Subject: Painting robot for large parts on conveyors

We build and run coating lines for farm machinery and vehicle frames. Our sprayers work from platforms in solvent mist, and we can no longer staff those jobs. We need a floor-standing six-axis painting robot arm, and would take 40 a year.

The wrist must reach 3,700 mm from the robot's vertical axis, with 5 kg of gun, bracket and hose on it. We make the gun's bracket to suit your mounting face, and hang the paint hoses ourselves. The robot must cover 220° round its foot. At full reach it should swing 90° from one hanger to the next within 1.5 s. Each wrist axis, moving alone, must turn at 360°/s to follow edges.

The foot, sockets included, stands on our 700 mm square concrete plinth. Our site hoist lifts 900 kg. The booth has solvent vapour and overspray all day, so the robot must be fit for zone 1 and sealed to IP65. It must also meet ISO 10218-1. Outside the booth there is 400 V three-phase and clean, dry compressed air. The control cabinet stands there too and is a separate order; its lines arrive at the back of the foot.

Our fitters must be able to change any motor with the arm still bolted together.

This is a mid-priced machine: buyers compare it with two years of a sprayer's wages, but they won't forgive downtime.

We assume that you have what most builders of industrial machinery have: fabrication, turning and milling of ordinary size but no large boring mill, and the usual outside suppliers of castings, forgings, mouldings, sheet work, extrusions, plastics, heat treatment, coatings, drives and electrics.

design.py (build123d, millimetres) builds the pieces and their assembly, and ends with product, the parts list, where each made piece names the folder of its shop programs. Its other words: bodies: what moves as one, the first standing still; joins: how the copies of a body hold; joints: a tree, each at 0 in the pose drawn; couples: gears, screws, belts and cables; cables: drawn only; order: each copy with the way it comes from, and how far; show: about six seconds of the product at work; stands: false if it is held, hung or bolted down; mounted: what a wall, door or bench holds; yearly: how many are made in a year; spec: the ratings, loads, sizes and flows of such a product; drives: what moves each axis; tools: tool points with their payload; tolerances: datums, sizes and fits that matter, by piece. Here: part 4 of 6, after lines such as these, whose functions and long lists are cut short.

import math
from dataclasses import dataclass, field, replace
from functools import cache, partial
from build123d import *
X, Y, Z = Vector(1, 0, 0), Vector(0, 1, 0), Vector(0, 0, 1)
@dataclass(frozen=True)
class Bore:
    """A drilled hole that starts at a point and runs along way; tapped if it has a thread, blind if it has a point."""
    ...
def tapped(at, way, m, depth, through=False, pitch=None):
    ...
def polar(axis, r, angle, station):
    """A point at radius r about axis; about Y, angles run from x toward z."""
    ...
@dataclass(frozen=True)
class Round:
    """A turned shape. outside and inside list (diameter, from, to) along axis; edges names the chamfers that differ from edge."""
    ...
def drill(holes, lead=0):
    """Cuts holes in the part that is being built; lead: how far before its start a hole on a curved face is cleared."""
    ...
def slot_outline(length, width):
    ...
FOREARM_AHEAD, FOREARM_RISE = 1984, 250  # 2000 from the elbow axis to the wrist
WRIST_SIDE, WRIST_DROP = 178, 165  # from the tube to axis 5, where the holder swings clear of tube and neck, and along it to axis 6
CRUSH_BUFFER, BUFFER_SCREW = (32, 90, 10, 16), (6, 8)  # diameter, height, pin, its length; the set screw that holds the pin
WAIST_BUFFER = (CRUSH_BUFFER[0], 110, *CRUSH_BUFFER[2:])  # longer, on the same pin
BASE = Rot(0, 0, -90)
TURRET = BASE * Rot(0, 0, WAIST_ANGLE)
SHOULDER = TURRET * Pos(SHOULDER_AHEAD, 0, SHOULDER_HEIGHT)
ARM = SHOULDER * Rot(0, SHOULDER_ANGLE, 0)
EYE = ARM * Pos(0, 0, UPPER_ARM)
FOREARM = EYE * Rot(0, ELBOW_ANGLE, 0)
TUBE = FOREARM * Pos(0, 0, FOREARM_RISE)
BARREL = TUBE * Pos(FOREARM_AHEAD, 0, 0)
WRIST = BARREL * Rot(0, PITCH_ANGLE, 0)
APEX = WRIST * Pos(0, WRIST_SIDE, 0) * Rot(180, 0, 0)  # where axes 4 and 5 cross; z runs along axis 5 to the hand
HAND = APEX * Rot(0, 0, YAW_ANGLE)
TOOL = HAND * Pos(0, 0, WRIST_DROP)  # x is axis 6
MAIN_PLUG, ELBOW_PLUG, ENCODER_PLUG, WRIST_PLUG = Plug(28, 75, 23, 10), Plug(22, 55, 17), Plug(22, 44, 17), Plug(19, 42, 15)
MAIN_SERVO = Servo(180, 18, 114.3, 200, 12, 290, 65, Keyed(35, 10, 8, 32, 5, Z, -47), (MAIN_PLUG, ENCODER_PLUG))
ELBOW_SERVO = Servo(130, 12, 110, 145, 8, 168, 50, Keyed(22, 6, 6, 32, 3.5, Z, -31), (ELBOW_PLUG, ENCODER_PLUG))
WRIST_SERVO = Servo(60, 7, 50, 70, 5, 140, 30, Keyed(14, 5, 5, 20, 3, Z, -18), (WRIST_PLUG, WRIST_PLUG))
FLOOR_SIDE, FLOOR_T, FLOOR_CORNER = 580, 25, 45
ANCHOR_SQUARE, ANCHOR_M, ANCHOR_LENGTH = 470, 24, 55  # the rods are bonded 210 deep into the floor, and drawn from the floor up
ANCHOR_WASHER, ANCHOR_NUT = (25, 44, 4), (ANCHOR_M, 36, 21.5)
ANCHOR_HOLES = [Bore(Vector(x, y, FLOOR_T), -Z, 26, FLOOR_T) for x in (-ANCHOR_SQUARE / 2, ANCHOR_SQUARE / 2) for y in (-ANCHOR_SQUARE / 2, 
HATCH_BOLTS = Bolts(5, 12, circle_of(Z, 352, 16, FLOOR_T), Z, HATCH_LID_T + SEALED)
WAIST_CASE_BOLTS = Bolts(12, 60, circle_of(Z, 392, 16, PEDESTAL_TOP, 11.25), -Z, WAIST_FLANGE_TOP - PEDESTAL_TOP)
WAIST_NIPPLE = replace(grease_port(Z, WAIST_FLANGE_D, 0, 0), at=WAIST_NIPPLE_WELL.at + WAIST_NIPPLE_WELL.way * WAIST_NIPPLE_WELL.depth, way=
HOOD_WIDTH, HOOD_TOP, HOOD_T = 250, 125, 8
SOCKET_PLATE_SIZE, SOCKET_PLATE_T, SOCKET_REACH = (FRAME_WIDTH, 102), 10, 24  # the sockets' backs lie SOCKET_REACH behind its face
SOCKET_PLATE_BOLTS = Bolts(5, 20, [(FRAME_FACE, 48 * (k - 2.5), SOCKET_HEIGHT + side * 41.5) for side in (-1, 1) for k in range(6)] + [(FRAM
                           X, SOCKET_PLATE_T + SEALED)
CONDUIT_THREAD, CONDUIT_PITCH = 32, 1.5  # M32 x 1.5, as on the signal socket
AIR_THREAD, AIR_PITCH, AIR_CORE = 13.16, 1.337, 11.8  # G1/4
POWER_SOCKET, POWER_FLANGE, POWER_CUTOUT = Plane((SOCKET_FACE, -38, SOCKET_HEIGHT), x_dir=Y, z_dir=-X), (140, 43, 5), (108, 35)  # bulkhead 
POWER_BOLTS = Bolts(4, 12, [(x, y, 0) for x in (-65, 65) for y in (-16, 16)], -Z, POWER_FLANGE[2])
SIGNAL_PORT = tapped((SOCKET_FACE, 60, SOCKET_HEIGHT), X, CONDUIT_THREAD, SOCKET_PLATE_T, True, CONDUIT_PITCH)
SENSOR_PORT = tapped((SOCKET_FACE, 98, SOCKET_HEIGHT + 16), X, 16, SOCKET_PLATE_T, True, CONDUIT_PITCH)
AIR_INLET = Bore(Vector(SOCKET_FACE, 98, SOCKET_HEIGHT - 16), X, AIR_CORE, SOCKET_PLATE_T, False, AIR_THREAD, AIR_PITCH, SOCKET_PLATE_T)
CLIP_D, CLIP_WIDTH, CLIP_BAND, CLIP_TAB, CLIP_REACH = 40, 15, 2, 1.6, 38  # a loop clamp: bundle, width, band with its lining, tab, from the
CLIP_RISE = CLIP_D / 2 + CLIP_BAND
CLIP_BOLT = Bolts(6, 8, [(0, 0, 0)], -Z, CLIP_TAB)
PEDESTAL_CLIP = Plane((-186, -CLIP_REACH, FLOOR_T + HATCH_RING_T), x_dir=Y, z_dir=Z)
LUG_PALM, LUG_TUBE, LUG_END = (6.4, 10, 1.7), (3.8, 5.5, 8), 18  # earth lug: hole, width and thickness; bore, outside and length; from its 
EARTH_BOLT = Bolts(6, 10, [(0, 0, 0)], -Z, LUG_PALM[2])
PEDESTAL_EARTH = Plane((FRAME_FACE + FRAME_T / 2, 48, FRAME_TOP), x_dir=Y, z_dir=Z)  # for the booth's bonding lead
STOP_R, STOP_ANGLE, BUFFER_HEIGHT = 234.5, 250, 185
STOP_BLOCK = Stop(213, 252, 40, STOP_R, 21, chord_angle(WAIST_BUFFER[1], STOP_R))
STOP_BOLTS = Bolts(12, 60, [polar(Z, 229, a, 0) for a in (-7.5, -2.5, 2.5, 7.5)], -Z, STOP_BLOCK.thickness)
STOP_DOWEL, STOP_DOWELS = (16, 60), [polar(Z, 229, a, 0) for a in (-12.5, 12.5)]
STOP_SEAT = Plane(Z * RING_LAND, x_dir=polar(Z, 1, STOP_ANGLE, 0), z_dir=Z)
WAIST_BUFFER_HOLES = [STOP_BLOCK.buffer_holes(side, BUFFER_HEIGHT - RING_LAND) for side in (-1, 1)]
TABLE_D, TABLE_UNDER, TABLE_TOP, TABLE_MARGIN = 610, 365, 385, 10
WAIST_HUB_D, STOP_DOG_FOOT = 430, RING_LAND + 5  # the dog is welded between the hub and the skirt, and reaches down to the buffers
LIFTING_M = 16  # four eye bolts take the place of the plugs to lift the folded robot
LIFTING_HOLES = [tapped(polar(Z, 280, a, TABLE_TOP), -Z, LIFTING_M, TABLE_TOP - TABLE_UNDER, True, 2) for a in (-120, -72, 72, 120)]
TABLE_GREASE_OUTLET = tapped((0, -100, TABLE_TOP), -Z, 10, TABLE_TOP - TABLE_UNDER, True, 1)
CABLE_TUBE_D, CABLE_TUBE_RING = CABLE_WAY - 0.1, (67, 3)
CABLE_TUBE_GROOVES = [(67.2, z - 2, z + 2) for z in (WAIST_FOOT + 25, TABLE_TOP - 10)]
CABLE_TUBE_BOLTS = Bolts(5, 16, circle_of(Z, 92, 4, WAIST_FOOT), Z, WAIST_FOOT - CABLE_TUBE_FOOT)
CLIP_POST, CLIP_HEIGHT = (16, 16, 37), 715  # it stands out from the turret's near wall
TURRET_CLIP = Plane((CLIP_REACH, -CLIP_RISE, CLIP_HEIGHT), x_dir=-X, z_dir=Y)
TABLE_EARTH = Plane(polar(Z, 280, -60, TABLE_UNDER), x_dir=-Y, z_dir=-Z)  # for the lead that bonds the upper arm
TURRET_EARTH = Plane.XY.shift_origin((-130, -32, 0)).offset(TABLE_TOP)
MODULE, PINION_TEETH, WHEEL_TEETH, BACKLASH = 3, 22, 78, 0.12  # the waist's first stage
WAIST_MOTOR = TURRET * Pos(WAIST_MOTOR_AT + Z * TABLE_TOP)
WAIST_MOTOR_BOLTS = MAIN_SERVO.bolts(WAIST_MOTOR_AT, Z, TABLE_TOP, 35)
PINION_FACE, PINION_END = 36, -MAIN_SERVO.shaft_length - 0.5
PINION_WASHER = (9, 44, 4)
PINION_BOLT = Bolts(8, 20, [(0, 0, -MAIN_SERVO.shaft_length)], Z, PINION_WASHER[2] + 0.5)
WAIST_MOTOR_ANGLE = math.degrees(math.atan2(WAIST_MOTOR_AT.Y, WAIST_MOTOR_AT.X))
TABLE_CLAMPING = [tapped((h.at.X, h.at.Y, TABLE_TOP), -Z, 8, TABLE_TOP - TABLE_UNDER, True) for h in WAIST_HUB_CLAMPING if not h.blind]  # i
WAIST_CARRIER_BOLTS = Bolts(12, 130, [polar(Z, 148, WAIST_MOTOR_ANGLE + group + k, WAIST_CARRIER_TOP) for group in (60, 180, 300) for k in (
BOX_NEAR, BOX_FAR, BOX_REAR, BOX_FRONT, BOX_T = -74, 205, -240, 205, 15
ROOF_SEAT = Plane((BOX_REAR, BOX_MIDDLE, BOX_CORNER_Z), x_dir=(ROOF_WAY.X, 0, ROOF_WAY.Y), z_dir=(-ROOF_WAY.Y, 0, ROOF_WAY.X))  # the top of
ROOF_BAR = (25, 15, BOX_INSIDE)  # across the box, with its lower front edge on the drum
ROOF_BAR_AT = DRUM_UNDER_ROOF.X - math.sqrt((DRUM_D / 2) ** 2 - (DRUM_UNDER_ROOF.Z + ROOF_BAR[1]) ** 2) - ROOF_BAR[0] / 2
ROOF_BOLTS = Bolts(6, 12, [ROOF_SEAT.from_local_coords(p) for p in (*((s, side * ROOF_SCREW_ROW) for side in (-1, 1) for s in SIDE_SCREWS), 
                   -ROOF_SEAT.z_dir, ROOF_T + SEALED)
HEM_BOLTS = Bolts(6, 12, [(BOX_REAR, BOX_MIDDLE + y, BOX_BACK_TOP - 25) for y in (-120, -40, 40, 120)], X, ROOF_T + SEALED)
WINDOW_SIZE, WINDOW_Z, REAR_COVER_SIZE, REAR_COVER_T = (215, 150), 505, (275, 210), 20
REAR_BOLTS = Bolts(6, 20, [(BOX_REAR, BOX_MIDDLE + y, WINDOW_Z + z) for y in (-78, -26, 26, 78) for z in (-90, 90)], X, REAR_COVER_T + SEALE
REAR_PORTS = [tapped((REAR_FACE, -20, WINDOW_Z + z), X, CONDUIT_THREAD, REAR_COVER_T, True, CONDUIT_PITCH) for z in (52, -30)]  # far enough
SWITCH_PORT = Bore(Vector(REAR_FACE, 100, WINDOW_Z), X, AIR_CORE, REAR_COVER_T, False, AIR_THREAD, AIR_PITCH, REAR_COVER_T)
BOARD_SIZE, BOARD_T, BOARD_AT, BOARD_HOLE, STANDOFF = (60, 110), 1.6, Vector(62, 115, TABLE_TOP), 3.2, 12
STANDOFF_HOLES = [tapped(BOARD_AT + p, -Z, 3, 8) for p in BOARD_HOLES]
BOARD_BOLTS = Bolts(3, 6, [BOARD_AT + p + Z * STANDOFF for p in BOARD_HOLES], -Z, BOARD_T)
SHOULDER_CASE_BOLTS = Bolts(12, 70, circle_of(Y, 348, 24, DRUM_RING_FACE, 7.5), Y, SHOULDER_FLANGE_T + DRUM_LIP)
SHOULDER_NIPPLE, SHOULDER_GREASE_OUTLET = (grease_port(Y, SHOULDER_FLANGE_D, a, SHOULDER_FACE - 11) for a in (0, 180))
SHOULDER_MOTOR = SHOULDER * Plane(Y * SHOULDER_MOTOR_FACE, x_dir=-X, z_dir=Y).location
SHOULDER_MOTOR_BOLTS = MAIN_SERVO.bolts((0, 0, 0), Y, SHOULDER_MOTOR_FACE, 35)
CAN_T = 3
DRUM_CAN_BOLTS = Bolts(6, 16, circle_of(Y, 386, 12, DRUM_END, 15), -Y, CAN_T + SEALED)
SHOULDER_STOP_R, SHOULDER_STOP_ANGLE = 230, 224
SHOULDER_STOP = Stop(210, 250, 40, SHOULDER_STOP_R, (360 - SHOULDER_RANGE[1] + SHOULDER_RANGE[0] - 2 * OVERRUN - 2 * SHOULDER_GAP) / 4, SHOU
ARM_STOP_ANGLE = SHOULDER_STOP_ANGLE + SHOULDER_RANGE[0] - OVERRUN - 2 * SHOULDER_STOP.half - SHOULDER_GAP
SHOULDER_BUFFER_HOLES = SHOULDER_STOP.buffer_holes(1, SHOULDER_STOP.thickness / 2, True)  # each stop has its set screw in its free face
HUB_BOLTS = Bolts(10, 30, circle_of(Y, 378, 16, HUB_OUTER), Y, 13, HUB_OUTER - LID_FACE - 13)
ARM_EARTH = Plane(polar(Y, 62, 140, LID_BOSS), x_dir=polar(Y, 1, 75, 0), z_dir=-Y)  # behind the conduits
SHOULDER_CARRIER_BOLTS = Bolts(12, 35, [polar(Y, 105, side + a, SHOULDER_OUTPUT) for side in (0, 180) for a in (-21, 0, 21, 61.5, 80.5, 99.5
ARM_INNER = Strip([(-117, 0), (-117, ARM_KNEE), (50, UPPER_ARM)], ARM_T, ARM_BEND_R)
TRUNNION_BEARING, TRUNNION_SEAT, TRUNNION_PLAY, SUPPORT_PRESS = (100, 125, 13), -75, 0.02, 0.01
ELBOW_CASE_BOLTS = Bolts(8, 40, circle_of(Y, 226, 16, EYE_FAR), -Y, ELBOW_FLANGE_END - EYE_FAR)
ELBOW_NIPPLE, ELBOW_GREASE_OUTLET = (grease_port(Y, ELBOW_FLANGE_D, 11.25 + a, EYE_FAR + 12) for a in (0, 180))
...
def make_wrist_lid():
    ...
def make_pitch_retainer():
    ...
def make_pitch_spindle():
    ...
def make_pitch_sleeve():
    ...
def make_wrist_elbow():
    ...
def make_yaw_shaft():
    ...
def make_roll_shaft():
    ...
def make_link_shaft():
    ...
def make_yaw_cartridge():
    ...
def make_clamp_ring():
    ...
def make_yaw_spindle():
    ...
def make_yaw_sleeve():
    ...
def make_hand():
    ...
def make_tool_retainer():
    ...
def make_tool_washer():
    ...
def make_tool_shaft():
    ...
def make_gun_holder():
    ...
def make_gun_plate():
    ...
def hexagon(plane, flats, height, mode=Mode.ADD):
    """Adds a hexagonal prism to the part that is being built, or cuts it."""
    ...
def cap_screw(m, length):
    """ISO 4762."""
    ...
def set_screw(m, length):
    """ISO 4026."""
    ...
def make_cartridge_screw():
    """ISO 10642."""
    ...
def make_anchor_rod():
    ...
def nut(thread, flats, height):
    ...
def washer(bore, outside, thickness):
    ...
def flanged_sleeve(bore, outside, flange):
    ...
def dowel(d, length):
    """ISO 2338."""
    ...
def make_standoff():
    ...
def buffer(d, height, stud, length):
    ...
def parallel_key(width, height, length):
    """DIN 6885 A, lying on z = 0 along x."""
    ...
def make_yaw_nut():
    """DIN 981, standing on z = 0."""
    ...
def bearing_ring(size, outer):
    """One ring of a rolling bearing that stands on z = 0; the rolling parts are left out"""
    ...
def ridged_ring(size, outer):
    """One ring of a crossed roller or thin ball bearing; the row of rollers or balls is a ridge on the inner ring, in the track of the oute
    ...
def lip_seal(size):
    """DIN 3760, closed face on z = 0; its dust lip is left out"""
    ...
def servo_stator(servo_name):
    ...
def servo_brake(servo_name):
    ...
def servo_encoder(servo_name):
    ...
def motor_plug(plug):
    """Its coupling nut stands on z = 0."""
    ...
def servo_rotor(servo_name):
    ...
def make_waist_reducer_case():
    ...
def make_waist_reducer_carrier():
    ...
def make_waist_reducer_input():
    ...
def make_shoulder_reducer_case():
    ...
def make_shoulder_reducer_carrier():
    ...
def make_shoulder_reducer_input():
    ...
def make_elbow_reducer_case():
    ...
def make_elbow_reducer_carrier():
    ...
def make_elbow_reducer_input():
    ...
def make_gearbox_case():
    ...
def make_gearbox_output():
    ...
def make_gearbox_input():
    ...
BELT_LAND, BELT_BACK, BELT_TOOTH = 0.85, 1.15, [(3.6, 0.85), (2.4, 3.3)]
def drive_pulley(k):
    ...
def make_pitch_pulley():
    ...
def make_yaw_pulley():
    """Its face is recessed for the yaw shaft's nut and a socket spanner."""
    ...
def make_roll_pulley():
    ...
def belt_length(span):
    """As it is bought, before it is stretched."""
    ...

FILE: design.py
def belt(k):
    """An endless ATL10 belt, stretched round two equal pulleys at the origin and in the wrist."""
    span, (start, end) = BELT_SPANS[k], BELT_LANES[k]
    free, length = span - BELT_STRETCH, belt_length(span)

    def point(s, depth):
        back, s = divmod(s % length, length / 2)
        r, turn = PULLEY_R - depth, (s - free) / PULLEY_R
        x, z = (s * span / free, r) if s < free else (span + r * math.sin(turn), r * math.cos(turn))
        return (span - x, 0, -z) if back else (x, 0, z)

    tooth = [(-u, h) for u, h in BELT_TOOTH] + BELT_TOOTH[::-1]
    inside = Wire.make_polygon([point(n * BELT_PITCH + u, h) for n in range(length // BELT_PITCH) for u, h in tooth])
    outside = Plane(X * span / 2, x_dir=X, z_dir=-Y) * Wire(slot_outline(span + 2 * (PULLEY_R + BELT_BACK), 2 * (PULLEY_R + BELT_BACK)))
    with BuildPart() as loop:
        extrude(Pos(0, start, 0) * Face(outside, [inside]), end - start, dir=Y)
    return loop.part


def mitre_gear(gear, cuts):
    half = math.sqrt(0.5)
    cone = gear.module * gear.teeth / 2 / half  # from the apex to the heel; also the pitch radius of the teeth's profile there
    toe = 1 - gear.face / cone
    heel = Plane((cone * half, 0, cone * half), x_dir=(half, 0, -half), z_dir=(half, 0, half))
    flank = involute(gear.module, gear.teeth / half, MITRE_BACKLASH / 2)
    flank = [(flank[0][0] - 0.6, flank[0][1]), *flank[-5:]]
    left, right = ([heel.from_local_coords((r * math.cos(a) - cone, side * r * math.sin(a))) for r, a in flank] for side in (1, -1))
    profiles = [Wire([Edge.make_line(*a[:2]), Edge.make_spline(a[1:]), Edge.make_line(a[-1], b[-1]), Edge.make_spline(b[:0:-1]), Edge.make_line(b[1], b[0]), Edge.make_line(b[0], a[0])])
                for a, b in (([p * f for p in left], [p * f for p in right]) for f in (toe, 1))]
    tooth = Solid.make_loft(profiles, ruled=True)
    root = heel.from_local_coords((-1.25 * gear.module, 0, 0.1))
    nose, back = root * (toe - 0.01), root.Z + 2.5
    *bore, (mouth_r, _) = [(d / 2, z) for d, *span in gear.bores for z in span]
    with BuildPart() as wheel:
        with BuildSketch(Plane.XZ):
            with BuildLine():
                Polyline((nose.X - abs(gear.front - nose.Z), gear.front), (nose.X, nose.Z), (root.X, root.Z), (root.X - 2.5, back), (gear.hub / 2 + 3, back), (gear.hub / 2 + 3, gear.back - 1),
                         (gear.hub / 2, gear.back - 1), (gear.hub / 2, gear.back), (mouth_r + 0.4, gear.back), (mouth_r, gear.back - 0.4), *bore[::-1], close=True)
            make_face()
        revolve(axis=Axis.Z)
        add([Rot(0, 0, 360 * k / gear.teeth) * tooth for k in range(gear.teeth)])
        add(cuts, mode=Mode.SUBTRACT)
    return wheel.part


@cache
def make_large_mitre_gear():
    return mitre_gear(LARGE_MITRE, [hole.solid() for hole in SPINDLE_MITRE_BOLTS.clear()])


@cache
def make_small_mitre_gear():
    return mitre_gear(SMALL_MITRE, [GEAR_KEY.hub_slot()])


FITTING_RISE, FITTING_REACH, FITTING_THREAD, FITTING_SOCKET, FITTING_BORE, FITTING_BEND = 28, 52, 10, 20, 26, 27


@cache
def make_conduit_fitting():
    """A swept elbow whose thread points to -z and whose mouth looks toward +x."""
    mouth = Plane((0, 0, FITTING_RISE), x_dir=Y, z_dir=X)
    with BuildPart() as fitting:
        add(Round(Z, [(CONDUIT_THREAD, -FITTING_THREAD, 0), (40, 0, FITTING_RISE)], edge=0).solid())
        hexagon(Plane.XY, 41, 5)
        with Locations(mouth.origin):
            Sphere(21.5, rotation=(90, 0, 0))
        add(mouth.location * Round(Z, [(40, 0, 28), (45, 28, FITTING_REACH)], edge=1).solid())
        bend = Axis((FITTING_BEND, 0, FITTING_RISE - FITTING_BEND), Y)
        add(Solid.revolve(Face(Wire.make_circle(FITTING_BORE / 2, Plane.XY.offset(bend.position.Z))), 90, bend), mode=Mode.SUBTRACT)
        drill([Bore(Z * bend.position.Z, -Z, FITTING_BORE, FITTING_RISE),
               Bore(mouth.origin + X * FITTING_REACH, -X, FITTING_BORE, FITTING_REACH - FITTING_BEND, sink=CONDUIT_D, sink_depth=FITTING_SOCKET)])
    return fitting.part


def round_socket(thread, flats):
    """A circular socket whose thread points to -z."""
    with BuildPart() as socket:
        add(Round(Z, [(thread - 2, -SOCKET_REACH, -SOCKET_PLATE_T), (thread, -SOCKET_PLATE_T, 0), (flats - 4, 0, thread)], [(flats - 10, thread / 2, thread)], 0, {(flats - 4, thread): 1}).solid())
        hexagon(Plane.XY, flats, thread / 4)
        with Locations((0, flats / 2 - 5.5, 0.75 * thread)):
            Box(thread / 8, 3, thread / 2)  # keys the plug
    return socket.part


def make_power_socket():
    """Its flange stands on z = 0; the contacts and the locking levers are left out"""
    length, width, t = POWER_FLANGE
    with BuildPart() as socket:
        for size, z, height, mode in (((length, width), 0, t, Mode.ADD), ((length - 20, width), 0, 29, Mode.ADD), ([side - 1 for side in POWER_CUTOUT], 0, -SOCKET_REACH, Mode.ADD), (POWER_CUTOUT, 29, -15, Mode.SUBTRACT)):
            with BuildSketch(Plane.XY.offset(z)):
                RectangleRounded(*size, 3)
            extrude(amount=height, mode=mode)
        drill(POWER_BOLTS.clear())
    return socket.part


@cache
def make_cable_clip():
    """Its tab lies on z = 0, from the screw along x; the bundle runs along y."""
    with BuildPart() as clip:
        with BuildSketch(Plane.XZ):
            with Locations((-CLIP_WIDTH / 2, 0)):
                Rectangle(CLIP_REACH + CLIP_WIDTH / 2 + 2, CLIP_TAB, align=(Align.MIN, Align.MIN))
            with Locations((CLIP_REACH, CLIP_RISE)):
                Circle(CLIP_RISE - 0.1)
                Circle(CLIP_D / 2, mode=Mode.SUBTRACT)
        extrude(amount=CLIP_WIDTH / 2, both=True)
        drill(CLIP_BOLT.clear())
    return clip.part


def ported(flats, steps, bore, stem=(), holes=()):
    """A fitting with a G1/4 stud toward -z and a hexagon on the face."""
    with BuildPart() as fitting:
        add(Round(Z, [*stem, (AIR_THREAD, -7, 0), *steps], edge=0).solid())
        hexagon(Plane.XY.offset(1.5), flats, 4)
        add([Round(Z, bore, edge=0).solid(), *(hole.solid() for hole in holes)], mode=Mode.SUBTRACT)
    return fitting.part


def make_air_inlet():
    """The hole in its stem bleeds air into the pedestal."""
    return ported(19, [(17, 0, 22)], [(6, -SOCKET_REACH, 4), (10, 4, 22)], [(10, -SOCKET_REACH, -7)], [Bore(Z * (8 - SOCKET_REACH), X, 2, 6)])


def make_purge_switch():
    """It stands inside the turret. The port in its end feels the room, and the one in its stud the booth, through a sintered filter."""
    return ported(22, [(20, 0, 6), (28, 6, 22)], [(4, -7, 12)], holes=[Bore(Z * 22, -Z, 4, 8)])


@cache
def make_relief_valve():
    """It stands inside its room, and blows off through its stud; its poppet, which works its flow switch, is left out"""
    return ported(19, [(18, 0, 14), (22, 14, 22)], [(8, -7, 22)])


@cache
def o_ring(bore, cord):
    """Drawn at its free size; its groove squeezes it by a fifth"""
    with BuildPart() as ring:
        Torus((bore + cord) / 2, cord / 2)
    return ring.part


@cache
def make_grease_plug():
    """DIN 908, M10 x 1."""
    with BuildPart() as plug:
        add(Round(Z, [(10, -8, 0), (14, 0, 3)], edge=0, edges={(10, -8): 0.6, (14, 3): 0.4}).solid())
        hexagon(Plane.XY.offset(3), 5, -5, Mode.SUBTRACT)
    return plug.part


@cache
def make_earth_lug():
    """A tube lug whose palm lies on z = 0; the wire leaves along x."""
    (hole, width, t), (bore, outside, length) = LUG_PALM, LUG_TUBE
    with BuildPart() as lug:
        with BuildSketch():
            Circle(width / 2)
            Rectangle(width / 2 + 0.1, width, align=(Align.MIN, Align.CENTER))
            Circle(hole / 2, mode=Mode.SUBTRACT)
        extrude(amount=t)
        for x, w, h, r in ((width / 2 + 0.1, width, t, 0.2 * t), (LUG_END - length, outside, outside, outside / 2 - 0.02)):
            with BuildSketch(Plane.YZ.offset(x)):
                RectangleRounded(w, h, r, align=(Align.CENTER, Align.MIN))
        loft()
        add(Solid.make_cylinder(outside / 2, length, Plane((LUG_END - length, 0, outside / 2), z_dir=X)))
        drill([Bore(Vector(LUG_END, 0, outside / 2), -X, bore, length)])
    return lug.part


@cache
def make_grease_nipple():
    with BuildPart() as nipple:
        with BuildSketch(Plane.XZ):
            Polygon((0, -5.5), (4.4, -5.5), (5, -4.9), (5, 0), (3, 3), (2.45, 4.4), (2.45, 5.8), (3.25, 6.8), (3.25, 7.9), (1.6, 10.5), (0, 10.5), align=None)
        revolve(axis=Axis.Z)
        hexagon(Plane.XY.rotated((0, 0, 30)), 11, 3)
        drill([Bore(Z * -5.5, Z, 2.5, 8.5)])
    return nipple.part


# ================================================================ Assembly


def seat(axis, station, side=1):
    """Stands a part that is built along z at a station of axis."""
    return Plane(axis * station, z_dir=side * axis).location


def mouth(hole, toward=None):
    """Stands a part on the mouth of the hole that it is screwed into."""
    return Plane(hole.at, x_dir=toward, z_dir=-hole.way).location


def keys(*fitted):
    return [frame * keyed.floor().location * parallel_key(keyed.width, keyed.height, keyed.length) for frame, keyed in fitted]


def clamp_halves(place):
    return [place * Pos(0, 0, CLAMP_HALF) * Rot(0, turn, 0) for turn in (180, 0)]


WAIST_WHEEL = TURRET * Rot(0, 0, WAIST_MOTOR_ANGLE)
WAIST_ROTOR = WAIST_MOTOR * Rot(0, 0, WAIST_MOTOR_ANGLE + 180 / PINION_TEETH)
MAIN_MOTORS, MAIN_ROTORS = [WAIST_MOTOR, SHOULDER_MOTOR], [WAIST_ROTOR, SHOULDER_MOTOR]
CROSS = [TUBE * drive for drive in DRIVES]
WRIST_MOTORS = [cross * WRIST_MOTOR for cross in CROSS]
BELT_SPANS = [FOREARM_AHEAD - x for x in DRIVE_X]
POSTS = [TURRET * SKIRT_SEAT.location, ARM * HUB_SEAT.location]
GUIDES = [post * Pos(0, 0, POST_LENGTH) for post in POSTS]
EARTHS = [BASE * PEDESTAL_EARTH.location, TURRET * TURRET_EARTH.location, TURRET * TABLE_EARTH.location, ARM * ARM_EARTH.location]
CLIPS = [BASE * PEDESTAL_CLIP.location, TURRET * TURRET_CLIP.location]
POWER_PLUGS, ENCODER_PLUGS = ([motor * servo.sockets()[k].location for motor, servo in zip([*MAIN_MOTORS, ELBOW_MOTOR, *WRIST_MOTORS], [MAIN_SERVO] * 2 + [ELBOW_SERVO] + [WRIST_SERVO] * 3)] for k in (0, 1))
CONDUIT_LOOP = TUBE * LOOP_SEAT.location
ARM_CLAMP = ARM * ARM_SEAT.location
WAIST_STOP = BASE * STOP_SEAT.location
SHOULDER_STOPS = [frame * Plane(Y * y, x_dir=polar(Y, 1, angle, 0), z_dir=-Y).location
                  for frame, y, angle in ((SHOULDER, BOX_NEAR, SHOULDER_STOP_ANGLE), (ARM, ARM_INNER.path[0][0] + SHOULDER_STOP.thickness, ARM_STOP_ANGLE))]
BUFFER_ENDS = [*((WAIST_STOP, holes) for holes in WAIST_BUFFER_HOLES), *((place, (SHOULDER_BUFFER_HOLES[0], screw)) for place, screw in zip(SHOULDER_STOPS, SHOULDER_BUFFER_HOLES[1:]))]
CRUSH_BUFFERS = [place * mouth(pin) for place, (pin, _) in BUFFER_ENDS]
BUFFER_SCREWS = [place * mouth(screw) * Pos(0, 0, (pin.at - screw.at).dot(-screw.way) + CRUSH_BUFFER[2] / 2 + BUFFER_SCREW[1]) for place, (pin, screw) in BUFFER_ENDS]
FITTINGS = [*(TURRET * mouth(port, polar(X, 1, 217, 0)) for port in REAR_PORTS), TUBE * mouth(OVAL_PORT, -X),
            FOREARM * Plane(Y * ELBOW_CAN_END, x_dir=polar(Y, 1, 215, 0), z_dir=Y).location]
PURGE_SWITCH = TURRET * Plane(SWITCH_PORT.at + X * REAR_COVER_T, z_dir=X).location
NIPPLES = [BASE * mouth(WAIST_NIPPLE), SHOULDER * mouth(SHOULDER_NIPPLE), EYE * mouth(ELBOW_NIPPLE)]
GREASE_PLUGS = [TURRET * mouth(TABLE_GREASE_OUTLET), SHOULDER * mouth(SHOULDER_GREASE_OUTLET), EYE * mouth(ELBOW_GREASE_OUTLET)]
RELIEF_VALVES = [FOREARM * mouth(ELBOW_VENT), TUBE * Plane(OVAL_VENT.at + OVAL_VENT.way * OVAL_VENT_SEAT, z_dir=OVAL_VENT.way).location]
PACKING_SIDES = [TUBE * Pos(HEAD_FRONT, 0, 0) * Rot(turn, 0, 0) for turn in (0, 180)]
SUPPORT_BEARING = EYE * seat(Y, TRUNNION_SEAT)
CROSS_BEARINGS = [cross * seat(Y, CROSS_END) for cross in CROSS]
SMALL_BEARINGS = [WRIST * seat(Y, TAIL_SEAT), WRIST * seat(Y, WRIST_SIDE - NOSE_SEAT), HAND * seat(Z, NOSE_FACE), HAND * seat(Z, WRIST_DROP - NOSE_SEAT)]
LARGE_GEARS = [WRIST * ON_PITCH, HAND]
SMALL_GEARS = [WRIST * ON_PITCH, LINK, LINK * ON_LINK, TOOL * ON_TOOL]
SHAFT_ENDS = [*SMALL_GEARS, WRIST * seat(Y, TAIL_SEAT - SMALL_MITRE.front)]  # the last is the roll shaft's tail

# Every set of socket screws: the body that carries it, its frames and its pattern
SCREWS = {
    "Hatch screw": ("base", [BASE], HATCH_BOLTS),
    "Earth screw": (None, EARTHS, EARTH_BOLT),
    "Clip screw": (None, CLIPS, CLIP_BOLT),
    "Connector plate screw": ("base", [BASE], SOCKET_PLATE_BOLTS),
    "Power socket screw": ("base", [BASE * POWER_SOCKET.location], POWER_BOLTS),
    "Stop block screw": ("base", [WAIST_STOP], STOP_BOLTS),
    "Cable tube screw": ("turret", [TURRET], CABLE_TUBE_BOLTS),
    "Waist case screw": ("base", [BASE], WAIST_CASE_BOLTS),
    "Waist carrier screw": ("turret", [TURRET], WAIST_CARRIER_BOLTS),
    "Waist motor screw": ("turret", [TURRET], WAIST_MOTOR_BOLTS),
    "Pinion screw": ("waist rotor", [WAIST_ROTOR], PINION_BOLT),
    "Board screw": ("turret", [TURRET], BOARD_BOLTS),
    "Rear cover screw": ("turret", [TURRET], REAR_BOLTS),
    "Roof screw": ("turret", [TURRET], ROOF_BOLTS),
    "Hem screw": ("turret", [TURRET], HEM_BOLTS),
    "Shoulder case screw": ("turret", [SHOULDER], SHOULDER_CASE_BOLTS),
    "Shoulder motor screw": ("turret", [SHOULDER], SHOULDER_MOTOR_BOLTS),
    "Drum can screw": ("turret", [SHOULDER], DRUM_CAN_BOLTS),

    "Skirt post screw": ("turret", POSTS[:1], POST_BOLT),
    "Hub screw": ("arm", [ARM], HUB_BOLTS),
    "Shoulder carrier screw": ("arm", [ARM], SHOULDER_CARRIER_BOLTS),
    "Hub post screw": ("arm", POSTS[1:], POST_BOLT),
    "Arm clamp screw": ("arm", [ARM_CLAMP], CLAMP_BOLTS),
    "Elbow case screw": ("arm", [EYE], ELBOW_CASE_BOLTS),
    "Elbow carrier screw": ("forearm", [FOREARM], ELBOW_CARRIER_BOLTS),
    "Elbow motor screw": ("forearm", [FOREARM], ELBOW_MOTOR_BOLTS),
    "Elbow can screw": ("forearm", [FOREARM], ELBOW_CAN_BOLTS),
    "Far cheek screw": ("forearm", [FOREARM], CHEEK_BOLTS[1]),
    "Near cheek screw": ("forearm", [FOREARM], CHEEK_BOLTS[-1]),
    "Support ring screw": ("forearm", [FOREARM], SUPPORT_BOLTS),
    "Elbow cover screw": ("forearm", [FOREARM], COVER_BOLTS),
    "Head plate screw": ("forearm", [TUBE], PLATE_BOLTS),
    "Head lid screw": ("forearm", [TUBE], HEAD_LID_BOLTS),
    "Conduit loop screw": ("forearm", [CONDUIT_LOOP], LOOP_BOLTS),
    "Gearbox screw": ("forearm", CROSS, GEARBOX_BOLTS),
    "Wrist motor screw": ("forearm", CROSS, WRIST_MOTOR_BOLTS),
    "Bearing cap screw": ("forearm", CROSS, CAP_BOLTS),
    "Oval can screw": ("forearm", [TUBE], OVAL_BOLTS),
    "Collar screw": ("forearm", [TUBE], COLLAR_BOLTS),
    "Pitch retainer screw": ("forearm", [BARREL], RETAINER_BOLTS),
    "Cross shaft screw": (None, CROSS, CROSS_BOLTS),
    "Stack screw": (None, CROSS, STACK_BOLT),
    "Pitch pulley screw": ("wrist", [WRIST], PITCH_PULLEY_BOLTS),
    "Clamp ring screw": ("wrist", [APEX], CLAMP_RING_BOLTS),
    "Shaft mitre screw": ("yaw shaft", [WRIST], SHAFT_MITRE_BOLTS),
    "Spindle mitre screw": ("hand", [HAND], SPINDLE_MITRE_BOLTS),
    "Gear screw": (None, SHAFT_ENDS, GEAR_BOLT),
    "Pitch spindle screw": ("wrist", [WRIST], SPINDLE_BOLTS),
    "Hand screw": ("hand", [HAND], HAND_BOLTS),
    "Tool retainer screw": ("hand", [TOOL], TOOL_BOLTS),
    "Gun plate screw": ("tool", [TOOL], GUN_BOLTS),
}


def screws(name):
    _, frames, bolts = SCREWS[name]
    return [frame * place * cap_screw(bolts.m, bolts.length) for frame in frames for place in bolts.seats()]


def washers(name):
    """Those under the heads of a set of screws."""
    _, frames, bolts = SCREWS[name]
    return [frame * place * Pos(0, 0, -bolts.washer[2]) * washer(*bolts.washer) for frame in frames for place in bolts.seats()]


if __name__ == "__main__":
    assembly = Compound(children=[
        BASE * make_floor_plate(),  # Floor plate-1
        BASE * make_hatch_ring(),  # Hatch ring-1
        BASE * make_pedestal_tube(),  # Pedestal tube-1
        BASE * make_pedestal_ring(),  # Pedestal ring-1
        BASE * make_connector_frame(),  # Connector frame-1
        *[BASE * Pos(0, side * (HOOD_WIDTH - HOOD_T) / 2, 0) * make_connector_side() for side in (-1, 1)],  # Connector side
        BASE * make_connector_top(),  # Connector top-1
        BASE * make_connector_gasket(),  # Connector gasket-1
        BASE * make_connector_plate(),  # Connector plate-1
        *screws("Connector plate screw"),  # Connector plate screw
        BASE * make_hatch_gasket(),  # Hatch gasket-1
        BASE * make_hatch_lid(),  # Hatch lid-1
        *screws("Hatch screw"),  # Hatch screw
        WAIST_STOP * make_stop_block(),  # Stop block-1
        *screws("Stop block screw"),  # Stop block screw
        *[place * buffer(*WAIST_BUFFER) for place in CRUSH_BUFFERS[:2]],  # Waist buffer
        *[place * set_screw(*BUFFER_SCREW) for place in BUFFER_SCREWS],  # Buffer screw
        *[WAIST_STOP * Pos(p + Z * (STOP_BLOCK.thickness - STOP_DOWEL[1])) * dowel(*STOP_DOWEL) for p in STOP_DOWELS],  # Stop dowel
        BASE * POWER_SOCKET.location * make_power_socket(),  # Power socket-1
        *screws("Power socket screw"),  # Power socket screw
        BASE * mouth(SIGNAL_PORT, Y) * round_socket(SIGNAL_PORT.thread, 44),  # Signal socket-1
        BASE * mouth(SENSOR_PORT, Y) * round_socket(SENSOR_PORT.thread, 20),  # Sensor socket-1
        BASE * mouth(AIR_INLET) * make_air_inlet(),  # Air inlet-1
        *[place * make_earth_lug() for place in EARTHS],  # Earth lug
        *screws("Earth screw"),  # Earth screw
        *[place * make_cable_clip() for place in CLIPS],  # Cable clip
        *screws("Clip screw"),  # Clip screw
        *[BASE * mouth(hole) * washer(*ANCHOR_WASHER) for hole in ANCHOR_HOLES],  # Anchor washer
        *[BASE * mouth(hole) * Pos(0, 0, ANCHOR_LENGTH - FLOOR_T) * make_anchor_rod() for hole in ANCHOR_HOLES],  # Anchor rod
        *[BASE * mouth(hole) * Pos(0, 0, ANCHOR_WASHER[2]) * nut(*ANCHOR_NUT) for hole in ANCHOR_HOLES],  # Anchor nut
        BASE * make_waist_reducer_case(),  # Waist reducer case-1
        TURRET * make_waist_reducer_carrier(),  # Waist reducer carrier-1
        WAIST_WHEEL * make_waist_reducer_input(),  # Waist reducer input-1
        *screws("Waist case screw"),  # Waist case screw
        *[place * make_grease_nipple() for place in NIPPLES],  # Grease nipple
        *[place * make_grease_plug() for place in GREASE_PLUGS],  # Grease plug

        TURRET * make_table(),  # Table-1
        TURRET * make_waist_hub(),  # Waist hub-1
        TURRET * make_skirt(),  # Skirt-1
        POSTS[0] * make_post_boss(),  # Post boss-1
        TURRET * make_cable_tube(),  # Cable tube-1
        *[TURRET * Pos(0, 0, sum(groove[1:]) / 2) * o_ring(*CABLE_TUBE_RING) for groove in CABLE_TUBE_GROOVES],  # Cable tube ring
        *screws("Cable tube screw"),  # Cable tube screw
        CLIPS[1] * Pos(0, 0, -CLIP_POST[2] / 2) * make_clip_post(),  # Clip post-1
        *[TURRET * mouth(hole) * set_screw(LIFTING_M, TABLE_TOP - TABLE_UNDER) for hole in LIFTING_HOLES],  # Lifting plug
        *[TURRET * mouth(hole) * set_screw(hole.thread, TABLE_TOP - TABLE_UNDER) for hole in TABLE_CLAMPING],  # Table plug
        TURRET * Pos(0, 0, STOP_DOG_FOOT) * Rot(0, 0, STOP_ANGLE - 180) * make_stop_dog(),  # Stop dog-1
        *[TURRET * Pos(0, y, 0) * make_turret_side() for y in (BOX_NEAR, BOX_FAR - BOX_T)],  # Turret side
        TURRET * make_turret_front(),  # Turret front-1
        TURRET * make_turret_back(),  # Turret back-1
        SHOULDER * make_drum(),  # Drum-1
        SHOULDER * make_drum_ring(),  # Drum ring-1
        SHOULDER * make_drum_flange(),  # Drum flange-1
        TURRET * ROOF_SEAT.location * Pos(ROOF_BAR_AT, 0, -ROOF_BAR[1] / 2) * Rot(90, 0, 0) * make_roof_bar(),  # Roof bar-1
        *[place * make_shoulder_stop() for place in SHOULDER_STOPS],  # Shoulder stop
        *[place * buffer(*CRUSH_BUFFER) for place in CRUSH_BUFFERS[2:]],  # Shoulder buffer
        *screws("Waist carrier screw"),  # Waist carrier screw
        *[place * servo_stator("main") for place in MAIN_MOTORS],  # Main servo stator
        *[place * servo_brake("main") for place in MAIN_MOTORS],  # Main servo brake
        *[place * servo_encoder("main") for place in MAIN_MOTORS],  # Main servo encoder
        *[place * motor_plug(MAIN_PLUG) for place in POWER_PLUGS[:2]],  # Main power plug
        *[place * motor_plug(ENCODER_PLUG) for place in ENCODER_PLUGS[:3]],  # Encoder plug
        *[place * servo_rotor("main") for place in MAIN_ROTORS],  # Main servo rotor
        *keys(*[(place, MAIN_SERVO.key) for place in MAIN_ROTORS]),  # Main servo key
        WAIST_ROTOR * make_waist_pinion(),  # Waist pinion-1
        WAIST_ROTOR * seat(Z, PINION_END, -1) * washer(*PINION_WASHER),  # Pinion washer-1
        *screws("Pinion screw"),  # Pinion screw
        *screws("Waist motor screw"),  # Waist motor screw
        *[TURRET * mouth(hole) * make_standoff() for hole in STANDOFF_HOLES],  # Standoff
        TURRET * Pos(BOARD_AT + Z * STANDOFF) * make_junction_board(),  # Junction board-1
        *screws("Board screw"),  # Board screw
        TURRET * make_rear_gasket(),  # Rear gasket-1
        TURRET * make_rear_cover(),  # Rear cover-1
        *screws("Rear cover screw"),  # Rear cover screw
        PURGE_SWITCH * make_purge_switch(),  # Purge switch-1
        *[place * make_conduit_fitting() for place in FITTINGS],  # Conduit fitting
        TURRET * make_roof_gasket(),  # Roof gasket-1
        TURRET * make_roof(),  # Roof-1
        *screws("Roof screw"),  # Roof screw
        *screws("Hem screw"),  # Hem screw
        SHOULDER * make_shoulder_reducer_case(),  # Shoulder reducer case-1
        ARM * make_shoulder_reducer_carrier(),  # Shoulder reducer carrier-1
        SHOULDER * make_shoulder_reducer_input(),  # Shoulder reducer input-1
        *screws("Shoulder case screw"),  # Shoulder case screw
        *screws("Shoulder motor screw"),  # Shoulder motor screw
        SHOULDER * make_drum_gasket(),  # Drum gasket-1
        SHOULDER * make_drum_can(),  # Drum can-1
        *screws("Drum can screw"),  # Drum can screw

        ARM * make_hub(),  # Hub-1
        ARM * make_arm_outer_plate(),  # Arm outer plate-1
        ARM * make_arm_inner_plate(),  # Arm inner plate-1
        ARM * make_arm_front_plate(),  # Arm front plate-1
        ARM * make_arm_rear_plate(),  # Arm rear plate-1
        EYE * make_elbow_eye(),  # Elbow eye-1
        ARM * make_hub_lid(),  # Hub lid-1
        *screws("Hub screw"),  # Hub screw
        *screws("Shoulder carrier screw"),  # Shoulder carrier screw
        *[place * make_conduit_post() for place in POSTS],  # Conduit post
        *[place * Pos(0, 0, GUIDE_PLAY / 2) * make_conduit_guide() for place in GUIDES],  # Conduit guide
        *[place * flanged_sleeve(*POST_SLEEVE) for place in GUIDES],  # Post sleeve
        *screws("Skirt post screw"),  # Skirt post screw
        *screws("Hub post screw"),  # Hub post screw
        *[half * make_long_clamp() for half in clamp_halves(ARM_CLAMP)],  # Long clamp
        *[ARM_CLAMP * Pos(spot) * flanged_sleeve(*CLAMP_SLEEVE) for spot in CLAMP_BOLTS.spots],  # Clamp sleeve
        *screws("Arm clamp screw"),  # Arm clamp screw

        EYE * make_elbow_reducer_case(),  # Elbow reducer case-1
        FOREARM * make_elbow_reducer_carrier(),  # Elbow reducer carrier-1
        FOREARM * make_elbow_reducer_input(),  # Elbow reducer input-1
        *screws("Elbow case screw"),  # Elbow case screw
        FOREARM * make_far_cheek(),  # Far cheek-1
        *screws("Elbow carrier screw"),  # Elbow carrier screw
        *washers("Elbow carrier screw"),  # Elbow carrier washer
        FOREARM * Pos(CARRIER_DOWEL_AT) * seat(Y, -DOWEL_DEPTH) * dowel(DOWEL_D, CARRIER_DOWEL_LENGTH),  # Carrier dowel-1
        ELBOW_MOTOR * servo_stator("elbow"),  # Elbow servo stator-1
        ELBOW_MOTOR * servo_brake("elbow"),  # Elbow servo brake-1
        ELBOW_MOTOR * servo_encoder("elbow"),  # Elbow servo encoder-1
        POWER_PLUGS[2] * motor_plug(ELBOW_PLUG),  # Elbow power plug-1
        ELBOW_MOTOR * servo_rotor("elbow"),  # Elbow servo rotor-1
        *keys((ELBOW_MOTOR, ELBOW_SERVO.key)),  # Elbow servo key
        *screws("Elbow motor screw"),  # Elbow motor screw
        FOREARM * make_elbow_gasket(),  # Elbow gasket-1
        FOREARM * make_elbow_can(),  # Elbow can-1
        FOREARM * seat(Y, ELBOW_CAN_END - CAN_T, -1) * nut(CONDUIT_THREAD, 39, 5),  # Fitting nut-1
        *screws("Elbow can screw"),  # Elbow can screw
        SUPPORT_BEARING * ridged_ring(TRUNNION_BEARING, False),  # Support bearing inner ring-1
        SUPPORT_BEARING * ridged_ring(TRUNNION_BEARING, True),  # Support bearing outer ring-1
        FOREARM * make_support_ring(),  # Support ring-1
        FOREARM * make_near_cheek(),  # Near cheek-1
        *screws("Support ring screw"),  # Support ring screw
        FOREARM * make_elbow_cover(),  # Elbow cover-1
        *screws("Elbow cover screw"),  # Elbow cover screw
        FOREARM * make_head_plate(),  # Head plate-1
        *[FOREARM * Pos(p) * seat(side * Y, -DOWEL_DEPTH) * dowel(DOWEL_D, DOWEL_LENGTH) for side in (-1, 1) for p in CHEEK_DOWELS[side]],  # Cheek dowel
        *screws("Near cheek screw"),  # Near cheek screw
        *screws("Far cheek screw"),  # Far cheek screw
        *washers("Near cheek screw"),  # Near cheek washer
        *washers("Far cheek screw"),  # Far cheek washer
        *[FOREARM * mouth(hole) * buffer(*ELBOW_BUFFER) for hole in ELBOW_BUFFER_HOLES],  # Elbow buffer
        CONDUIT_LOOP * make_conduit_loop(),  # Conduit loop-1
        *washers("Conduit loop screw"),  # Conduit loop washer
        *screws("Conduit loop screw"),  # Conduit loop screw

        TUBE * make_head(),  # Head-1
        *screws("Head plate screw"),  # Head plate screw
        TUBE * make_head_gasket(),  # Head gasket-1
        TUBE * make_head_lid(),  # Head lid-1
        *screws("Head lid screw"),  # Head lid screw
        *[cross * make_gearbox_case() for cross in CROSS],  # Gearbox case
        *[cross * make_gearbox_output() for cross in CROSS],  # Gearbox output
        *[cross * make_gearbox_input() for cross in CROSS],  # Gearbox input
        *screws("Gearbox screw"),  # Gearbox screw
        *[place * servo_stator("wrist") for place in WRIST_MOTORS],  # Wrist servo stator
        *[place * servo_brake("wrist") for place in WRIST_MOTORS],  # Wrist servo brake
        *[place * servo_encoder("wrist") for place in WRIST_MOTORS],  # Wrist servo encoder
        *[place * motor_plug(WRIST_PLUG) for place in POWER_PLUGS[3:]],  # Wrist power plug
        *[place * motor_plug(WRIST_PLUG) for place in ENCODER_PLUGS[3:]],  # Wrist encoder plug
        *[place * servo_rotor("wrist") for place in WRIST_MOTORS],  # Wrist servo rotor
        *keys(*[(place, WRIST_SERVO.key) for place in WRIST_MOTORS]),  # Wrist servo key
        *screws("Wrist motor screw"),  # Wrist motor screw
        *[cross * make_cross_shaft() for cross in CROSS],  # Cross shaft
        *screws("Cross shaft screw"),  # Cross shaft screw
        *keys(*[(cross * lane, CROSS_KEY) for cross, lane in zip(CROSS, LANES)]),  # Pulley key
        CROSS[0] * drive_pulley(0),  # Pitch drive pulley-1
        CROSS[1] * drive_pulley(1),  # Yaw drive pulley-1
        CROSS[2] * drive_pulley(2),  # Roll drive pulley-1
        *[cross * LANES[n] * make_spacer() for k, cross in enumerate(CROSS) for n in range(5) if n - k not in (0, 1)],  # Spacer
        *[cross * make_bearing_cap() for cross in CROSS],  # Bearing cap
        *screws("Bearing cap screw"),  # Bearing cap screw
        *[place * bearing_ring(CROSS_BEARING, False) for place in CROSS_BEARINGS],  # Cross bearing inner ring
        *[place * bearing_ring(CROSS_BEARING, True) for place in CROSS_BEARINGS],  # Cross bearing outer ring
        *washers("Stack screw"),  # Stack washer
        *screws("Stack screw"),  # Stack screw
        *[cross * make_cap_plug() for cross in CROSS],  # Cap plug
        *[cross * seat(Y, sum(PLUG_GROOVE[1:]) / 2) * o_ring(*PLUG_RING) for cross in CROSS],  # Plug ring
        TUBE * make_oval_gasket(),  # Oval gasket-1
        TUBE * make_oval_can(),  # Oval can-1
        *screws("Oval can screw"),  # Oval can screw
        *[place * make_relief_valve() for place in RELIEF_VALVES],  # Relief valve

        *[side * make_collar_packing() for side in PACKING_SIDES],  # Collar packing
        *[side * Pos(PACKING_T, 0, 0) * make_collar_shim() for side in PACKING_SIDES],  # Collar shim
        TUBE * make_collar(),  # Collar-1
        *screws("Collar screw"),  # Collar screw
        *[TUBE * Pos(0, hole.at.Y, hole.at.Z) * seat(X, HEAD_FRONT + JACK_LENGTH) * set_screw(JACK_M, JACK_LENGTH) for hole in JACK_HOLES],  # Jack screw
        TUBE * make_forearm_tube(),  # Forearm tube-1
        BARREL * make_wrist_housing(),  # Wrist housing-1
        CROSS[0] * belt(0),  # Pitch belt-1
        CROSS[1] * belt(1),  # Yaw belt-1
        CROSS[2] * belt(2),  # Roll belt-1
        BARREL * make_pitch_retainer(),  # Pitch retainer-1
        *screws("Pitch retainer screw"),  # Pitch retainer screw
        BARREL * make_wrist_lid(),  # Wrist lid-1
        BARREL * mouth(LID_PLUG_HOLE) * set_screw(12, LID_PLUG_LENGTH),  # Lid plug-1
        *[BARREL * mouth(hole) * Pos(0, 0, LID_SCREW_LENGTH - (BARREL_D - LID_GROOVE_D) / 2) * set_screw(5, LID_SCREW_LENGTH) for hole in LID_SCREW_HOLES],  # Lid set screw

        BARREL * seat(Y, PITCH_SEAT) * ridged_ring(PITCH_BEARING, False),  # Pitch bearing inner ring-1
        BARREL * seat(Y, PITCH_SEAT) * ridged_ring(PITCH_BEARING, True),  # Pitch bearing outer ring-1
        BARREL * seat(Y, RETAINER_END, -1) * lip_seal(PITCH_SEAL),  # Pitch seal-1
        WRIST * make_pitch_spindle(),  # Pitch spindle-1
        WRIST * make_pitch_sleeve(),  # Pitch sleeve-1
        WRIST * make_pitch_pulley(),  # Pitch pulley-1
        *screws("Pitch pulley screw"),  # Pitch pulley screw
        WRIST * make_wrist_elbow(),  # Wrist elbow-1
        *screws("Pitch spindle screw"),  # Pitch spindle screw
        WRIST * make_yaw_shaft(),  # Yaw shaft-1
        WRIST * make_yaw_pulley(),  # Yaw pulley-1
        WRIST * seat(Y, YAW_PULLEY_END - YAW_NUT[2]) * make_yaw_nut(),  # Yaw nut-1
        WRIST * seat(Y, PULLEY_BEARING_FACE) * ridged_ring(PULLEY_BEARING, False),  # Pulley bearing inner ring-1
        WRIST * seat(Y, PULLEY_BEARING_FACE) * ridged_ring(PULLEY_BEARING, True),  # Pulley bearing outer ring-1
        WRIST * seat(Y, PULLEY_SEAT) * washer(*PULLEY_SHIM),  # Pulley shim-1
        WRIST * seat(Y, MIDDLE_SEAT) * ridged_ring(MIDDLE_BEARING, False),  # Middle bearing inner ring-1
        WRIST * seat(Y, MIDDLE_SEAT) * ridged_ring(MIDDLE_BEARING, True),  # Middle bearing outer ring-1
        WRIST * seat(Y, MIDDLE_END) * washer(*MIDDLE_SHIM),  # Middle shim-1
        *keys((WRIST, YAW_KEY)),  # Yaw key
        *[place * make_large_mitre_gear() for place in LARGE_GEARS],  # Large mitre gear
        *screws("Shaft mitre screw"),  # Shaft mitre screw
        *screws("Spindle mitre screw"),  # Spindle mitre screw
        WRIST * make_roll_shaft(),  # Roll shaft-1
        WRIST * make_roll_pulley(),  # Roll pulley-1
        *[place * bearing_ring(SMALL_BEARING, False) for place in SMALL_BEARINGS],  # Small bearing inner ring
        *[place * bearing_ring(SMALL_BEARING, True) for place in SMALL_BEARINGS],  # Small bearing outer ring
        *keys(*[(gear, GEAR_KEY) for gear in SMALL_GEARS], (WRIST, ROLL_KEY)),  # Gear key
        *[place * make_small_mitre_gear() for place in SMALL_GEARS],  # Small mitre gear
        *[place * seat(Z, SMALL_MITRE.back) * washer(*GEAR_SHIM) for place in SMALL_GEARS],  # Gear shim
        *washers("Gear screw"),  # Gear washer
        *screws("Gear screw"),  # Gear screw
        APEX * make_yaw_cartridge(),  # Yaw cartridge-1
        APEX * seat(Z, YAW_FACE) * ridged_ring(YAW_BEARING, False),  # Yaw bearing inner ring-1
        APEX * seat(Z, YAW_FACE) * ridged_ring(YAW_BEARING, True),  # Yaw bearing outer ring-1
        APEX * seat(Z, CARTRIDGE_END, -1) * lip_seal(YAW_SEAL),  # Yaw seal-1
        APEX * make_clamp_ring(),  # Clamp ring-1
        *screws("Clamp ring screw"),  # Clamp ring screw

        *[APEX * Plane(at, z_dir=-way).location * make_cartridge_screw() for at, way in CARTRIDGE_SCREWS],  # Cartridge screw
        HAND * make_yaw_spindle(),  # Yaw spindle-1
        HAND * make_yaw_sleeve(),  # Yaw sleeve-1
        HAND * seat(Z, LARGE_MITRE.back) * washer(*YAW_SHIM),  # Yaw shim-1
        LINK * make_link_shaft(),  # Link shaft-1
        HAND * make_hand(),  # Hand-1
        *screws("Hand screw"),  # Hand screw
        TOOL * seat(X, TOOL_SEAT) * ridged_ring(TOOL_BEARING, False),  # Tool bearing inner ring-1
        TOOL * seat(X, TOOL_SEAT) * ridged_ring(TOOL_BEARING, True),  # Tool bearing outer ring-1
        TOOL * make_tool_washer(),  # Tool washer-1
        TOOL * make_tool_retainer(),  # Tool retainer-1
        TOOL * seat(X, TOOL_RETAINER_END, -1) * lip_seal(TOOL_SEAL),  # Tool seal-1
        *screws("Tool retainer screw"),  # Tool retainer screw
        TOOL * make_tool_shaft(),  # Tool shaft-1
        TOOL * make_gun_holder(),  # Gun holder-1
        TOOL * Pos(HOLDER_MIDDLE, 0, TOOL_FLAT + HOLDER_SCREW_LENGTH) * set_screw(10, HOLDER_SCREW_LENGTH),  # Holder screw-1
        TOOL * mouth(HOLDER_SCREW_HOLE) * nut(10, 16, 5),  # Holder nut-1
        TOOL * make_gun_plate(),  # Gun plate-1
        *screws("Gun plate screw"),  # Gun plate screw
    ])


# ================================================================ Product

STEEL, SHAFT_STEEL, PLATE, CASTING, SHEET, RUBBER = "mild steel S235", "alloy steel 42CrMo4", "aluminium 6061-T6", "aluminium A356", "aluminium 5052-H32", "rubber NBR"
GREEN, BLACK, DARK = "#22cc11 paint", "black paint", "#2b2d30 paint"
MADE = {
    (STEEL, BLACK): ["Floor plate", "Hatch ring", "Pedestal tube", "Pedestal ring", "Connector frame", "Connector side", "Connector top", "Hatch lid", "Stop block"],
    (STEEL, GREEN): ["Table", "Waist hub", "Skirt", "Post boss", "Clip post", "Stop dog", "Turret side", "Turret front", "Turret back", "Drum", "Drum ring", "Drum flange", "Roof bar", "Shoulder stop", "Roof",
                     "Hub", "Hub lid", "Arm outer plate", "Arm inner plate", "Arm front plate", "Arm rear plate", "Elbow eye"],
    (PLATE, GREEN): ["Rear cover", "Near cheek", "Far cheek", "Head plate", "Bearing cap", "Collar", "Forearm tube", "Wrist lid", "Yaw cartridge", "Tool retainer"],
    (PLATE, BLACK): ["Support ring", "Elbow cover", "Conduit post", "Pitch retainer", "Gun holder"],
    (PLATE, "aluminium"): ["Spacer"],
    (CASTING, GREEN): ["Head", "Oval can", "Wrist housing", "Wrist elbow", "Hand"],
    (SHEET, GREEN): ["Drum can", "Elbow can", "Head lid", "Collar packing", "Collar shim"],
    (SHEET, BLACK): ["Connector plate"],
    (SHEET, "aluminium"): ["Gun plate"],
    ("aluminium 7075-T6", GREEN): ["Pitch spindle", "Yaw spindle"],
    (SHAFT_STEEL, "bright steel"): ["Waist pinion", "Cross shaft", "Yaw shaft", "Roll shaft", "Link shaft", "Clamp ring", "Tool washer"],
    ("stainless steel 420", "stainless steel"): ["Tool shaft", "Pitch sleeve", "Yaw sleeve"],
    (RUBBER, "black rubber"): ["Hatch gasket", "Connector gasket", "Rear gasket", "Roof gasket", "Drum gasket", "Elbow gasket", "Head gasket", "Oval gasket"],
    ("acetal (POM)", "black plastic"): ["Cap plug", "Cable tube"],
    ("PA12", "black plastic"): ["Conduit guide", "Conduit loop", "Long clamp"],
    ("FR4", "green"): ["Junction board"],
}


def point(frame, p=(0, 0, 0)):
    return [round(v, 3) for v in (frame * Pos(p)).position]


def heading(frame, way):
    return [round(v, 6) for v in ((frame * Pos(way)).position - frame.position).normalized()]


def female(holes):
    return [{"male": False, "d": h.thread, "pitch": h.pitch, "from": list(h.at), "to": list(h.at + h.way * h.thread_depth)} for h in holes]


def stud(d, pitch, length):
    return [{"male": True, "d": d, "pitch": pitch, "from": [0, 0, 0], "to": [0, 0, -length]}]


def bought(name, material, finish, grams, threads=(), **more):
    return {"bought": name, "material": material, "finish": finish, "grams": grams, **({"threads": threads} if threads else {}), **more}


def unit(prefix, name, finish, grams, threads={}):
    """The parts of one bought unit, with the grams of each."""
    return {f"{prefix} {part}": bought(name, "steel", "bright steel" if part in ("rotor", "input", "output") else finish, g, threads.get(part)) for part, g in grams.items()}


def rings(prefix, name, grams=None):
    return {f"{prefix} {ring} ring": bought(name, "bearing steel", "ground steel", grams[k]) if grams else {"bought": name} for k, ring in enumerate(("inner", "outer"))}


def bought_key(keyed):
    return bought(f"parallel key DIN6885 A {keyed.width} x {keyed.height} x {keyed.length}, steel C45", "steel C45", "bright steel", round(0.0073 * keyed.width * keyed.height * keyed.length, 1))


def belt_width(k):
    return BELT_LANES[k][1] - BELT_LANES[k][0]


def bought_pulley(k, bore, grams):
    return bought(f"timing pulley AT10, {PULLEY_TEETH} teeth, {belt_width(k)} mm belt, steel, {bore}", "steel C45", "blackened steel", grams)


def keyway(keyed):
    return f"bore {keyed.d} with DIN 6885 keyway {keyed.width}"


def bought_belt(k):
    length = belt_length(BELT_SPANS[k])
    return bought(f"timing belt ATL10, {belt_width(k)} wide, antistatic, steel cords, endless, {length} long, {length // BELT_PITCH} teeth", "polyurethane rubber", "light grey plastic",
                  round(0.0067 * belt_width(k) * length), flexible=True)


def bought_gear(gear, bore, grams):
    return bought(f"mitre gear module {gear.module}, {gear.teeth} teeth, hardened, lapped in pairs to {MITRE_BACKLASH} backlash, {bore}", "hardened steel", "blackened steel", grams)


def bought_seal(size, grams):
    return bought("rotary shaft seal {} x {} x {}, fkm case, with PTFE lip and dust lip".format(*size), "rubber FKM", "black rubber", grams)


def bought_plug(kind, plug, grams):
    return bought(f"keyed circular plug M{plug.thread} x 1, {kind}", "brass", "nickel", grams, female([tapped((0, 0, 0), Z, plug.thread, plug.depth + 2, pitch=1)]))


def bought_washer(kind, size):
    bore, outside, thickness = size
    return bought(f"{kind} {bore} x {outside} x {thickness}", "hardened steel", "bright steel", round(0.0062 * (outside**2 - bore**2) * thickness, 1))


def washers_of(name):
    return name.replace("screw", "washer")


def socket_threads(servo, *which):
    sockets = [(servo.sockets()[k], servo.plugs[k]) for k in which]
    return [{"male": True, "d": plug.thread, "pitch": 1, "from": list(mouth.origin), "to": list(mouth.offset(plug.depth).origin)} for mouth, plug in sockets]


BOUGHT = {
    **unit("Main servo", "AC servo motor 400 V 4 kW, 19 N m at 2000 rpm, 3000 rpm at most, 180 flange, with 24 V brake, absolute encoder, thermal protector and angled sockets", DARK,
           {"stator": 16000, "brake": 3500, "encoder": 500, "rotor": 7000}, {"rotor": female(PINION_BOLT.tapped()), "brake": socket_threads(MAIN_SERVO, 0), "encoder": socket_threads(MAIN_SERVO, 1)}),
    **unit("Elbow servo", "AC servo motor 400 V 1.8 kW, 8.6 N m at 2000 rpm, 3000 rpm at most, 130 flange, with 24 V brake, absolute encoder, thermal protector and angled sockets", DARK,
           {"stator": 5900, "brake": 1700, "encoder": 300, "rotor": 2400}, {"brake": socket_threads(ELBOW_SERVO, 0), "encoder": socket_threads(ELBOW_SERVO, 1)}),
    **unit("Wrist servo", "AC servo motor 400 V 400 W, 1.27 N m, 3000 rpm, 60 flange, with 24 V brake, absolute encoder, thermal protector and angled sockets", DARK,
           {"stator": 1000, "brake": 400, "encoder": 100, "rotor": 400}, {"brake": socket_threads(WRIST_SERVO, 0, 1)}),
    **unit("Waist reducer", "hollow cycloidal reducer, 3100 N m, 46:1, with main bearing, seal and centre gear m3 z78", DARK, {"case": 32000, "carrier": 41000, "input": 7000},
           {"case": female([WAIST_NIPPLE]), "carrier": female(CABLE_TUBE_BOLTS.tapped())}),
    **unit("Shoulder reducer", "cycloidal reducer, 4400 N m, 192:1, with main bearing, seal and input gear", DARK, {"case": 24000, "carrier": 41000, "input": 1200},
           {"case": female([SHOULDER_NIPPLE, SHOULDER_GREASE_OUTLET]), "carrier": female(SHOULDER_CARRIER_BOLTS.tapped())}),
    **unit("Elbow reducer", "cycloidal reducer, 1078 N m, 160:1, with main bearing, seal and input gear", DARK, {"case": 6800, "carrier": 10600, "input": 700},
           {"case": female([ELBOW_NIPPLE, ELBOW_GREASE_OUTLET]), "carrier": female(ELBOW_CARRIER_BOLTS.tapped())}),
    **unit("Gearbox", "planetary gearbox 40:1, 50 N m, flange output for 2400 N radial, slotted flange for a belt drive, for a 60 flange motor", "aluminium", {"case": 1500, "output": 700, "input": 150},
           {"case": female(WRIST_MOTOR_BOLTS.tapped()), "output": female(CROSS_BOLTS.tapped())}),
    **rings("Support bearing", "thin section bearing 100 x 125 x 13, radial, sealed 2RS, clearance C3, 18.3 kN", (145, 160)),
    **rings("Pitch bearing", "crossed roller bearing 70 x 100 x 13, one-piece rings, 19.5 kN", (155, 200)),
    **rings("Yaw bearing", "crossed roller bearing 50 x 80 x 13, one-piece rings, 17.3 kN", (113, 157)),
    **rings("Tool bearing", "crossed roller bearing 30 x 55 x 10, one-piece rings, 7.6 kN", (48, 70)),
    **rings("Pulley bearing", "ball bearing 6906-2RS, 30 x 47 x 9, 7.3 kN", (17, 28)), **rings("Middle bearing", "ball bearing 6807-2RS, 35 x 47 x 7, 4.7 kN", (11, 18)),
    **rings("Cross bearing", "BEARING 6004"), **rings("Small bearing", "BEARING 6002"),
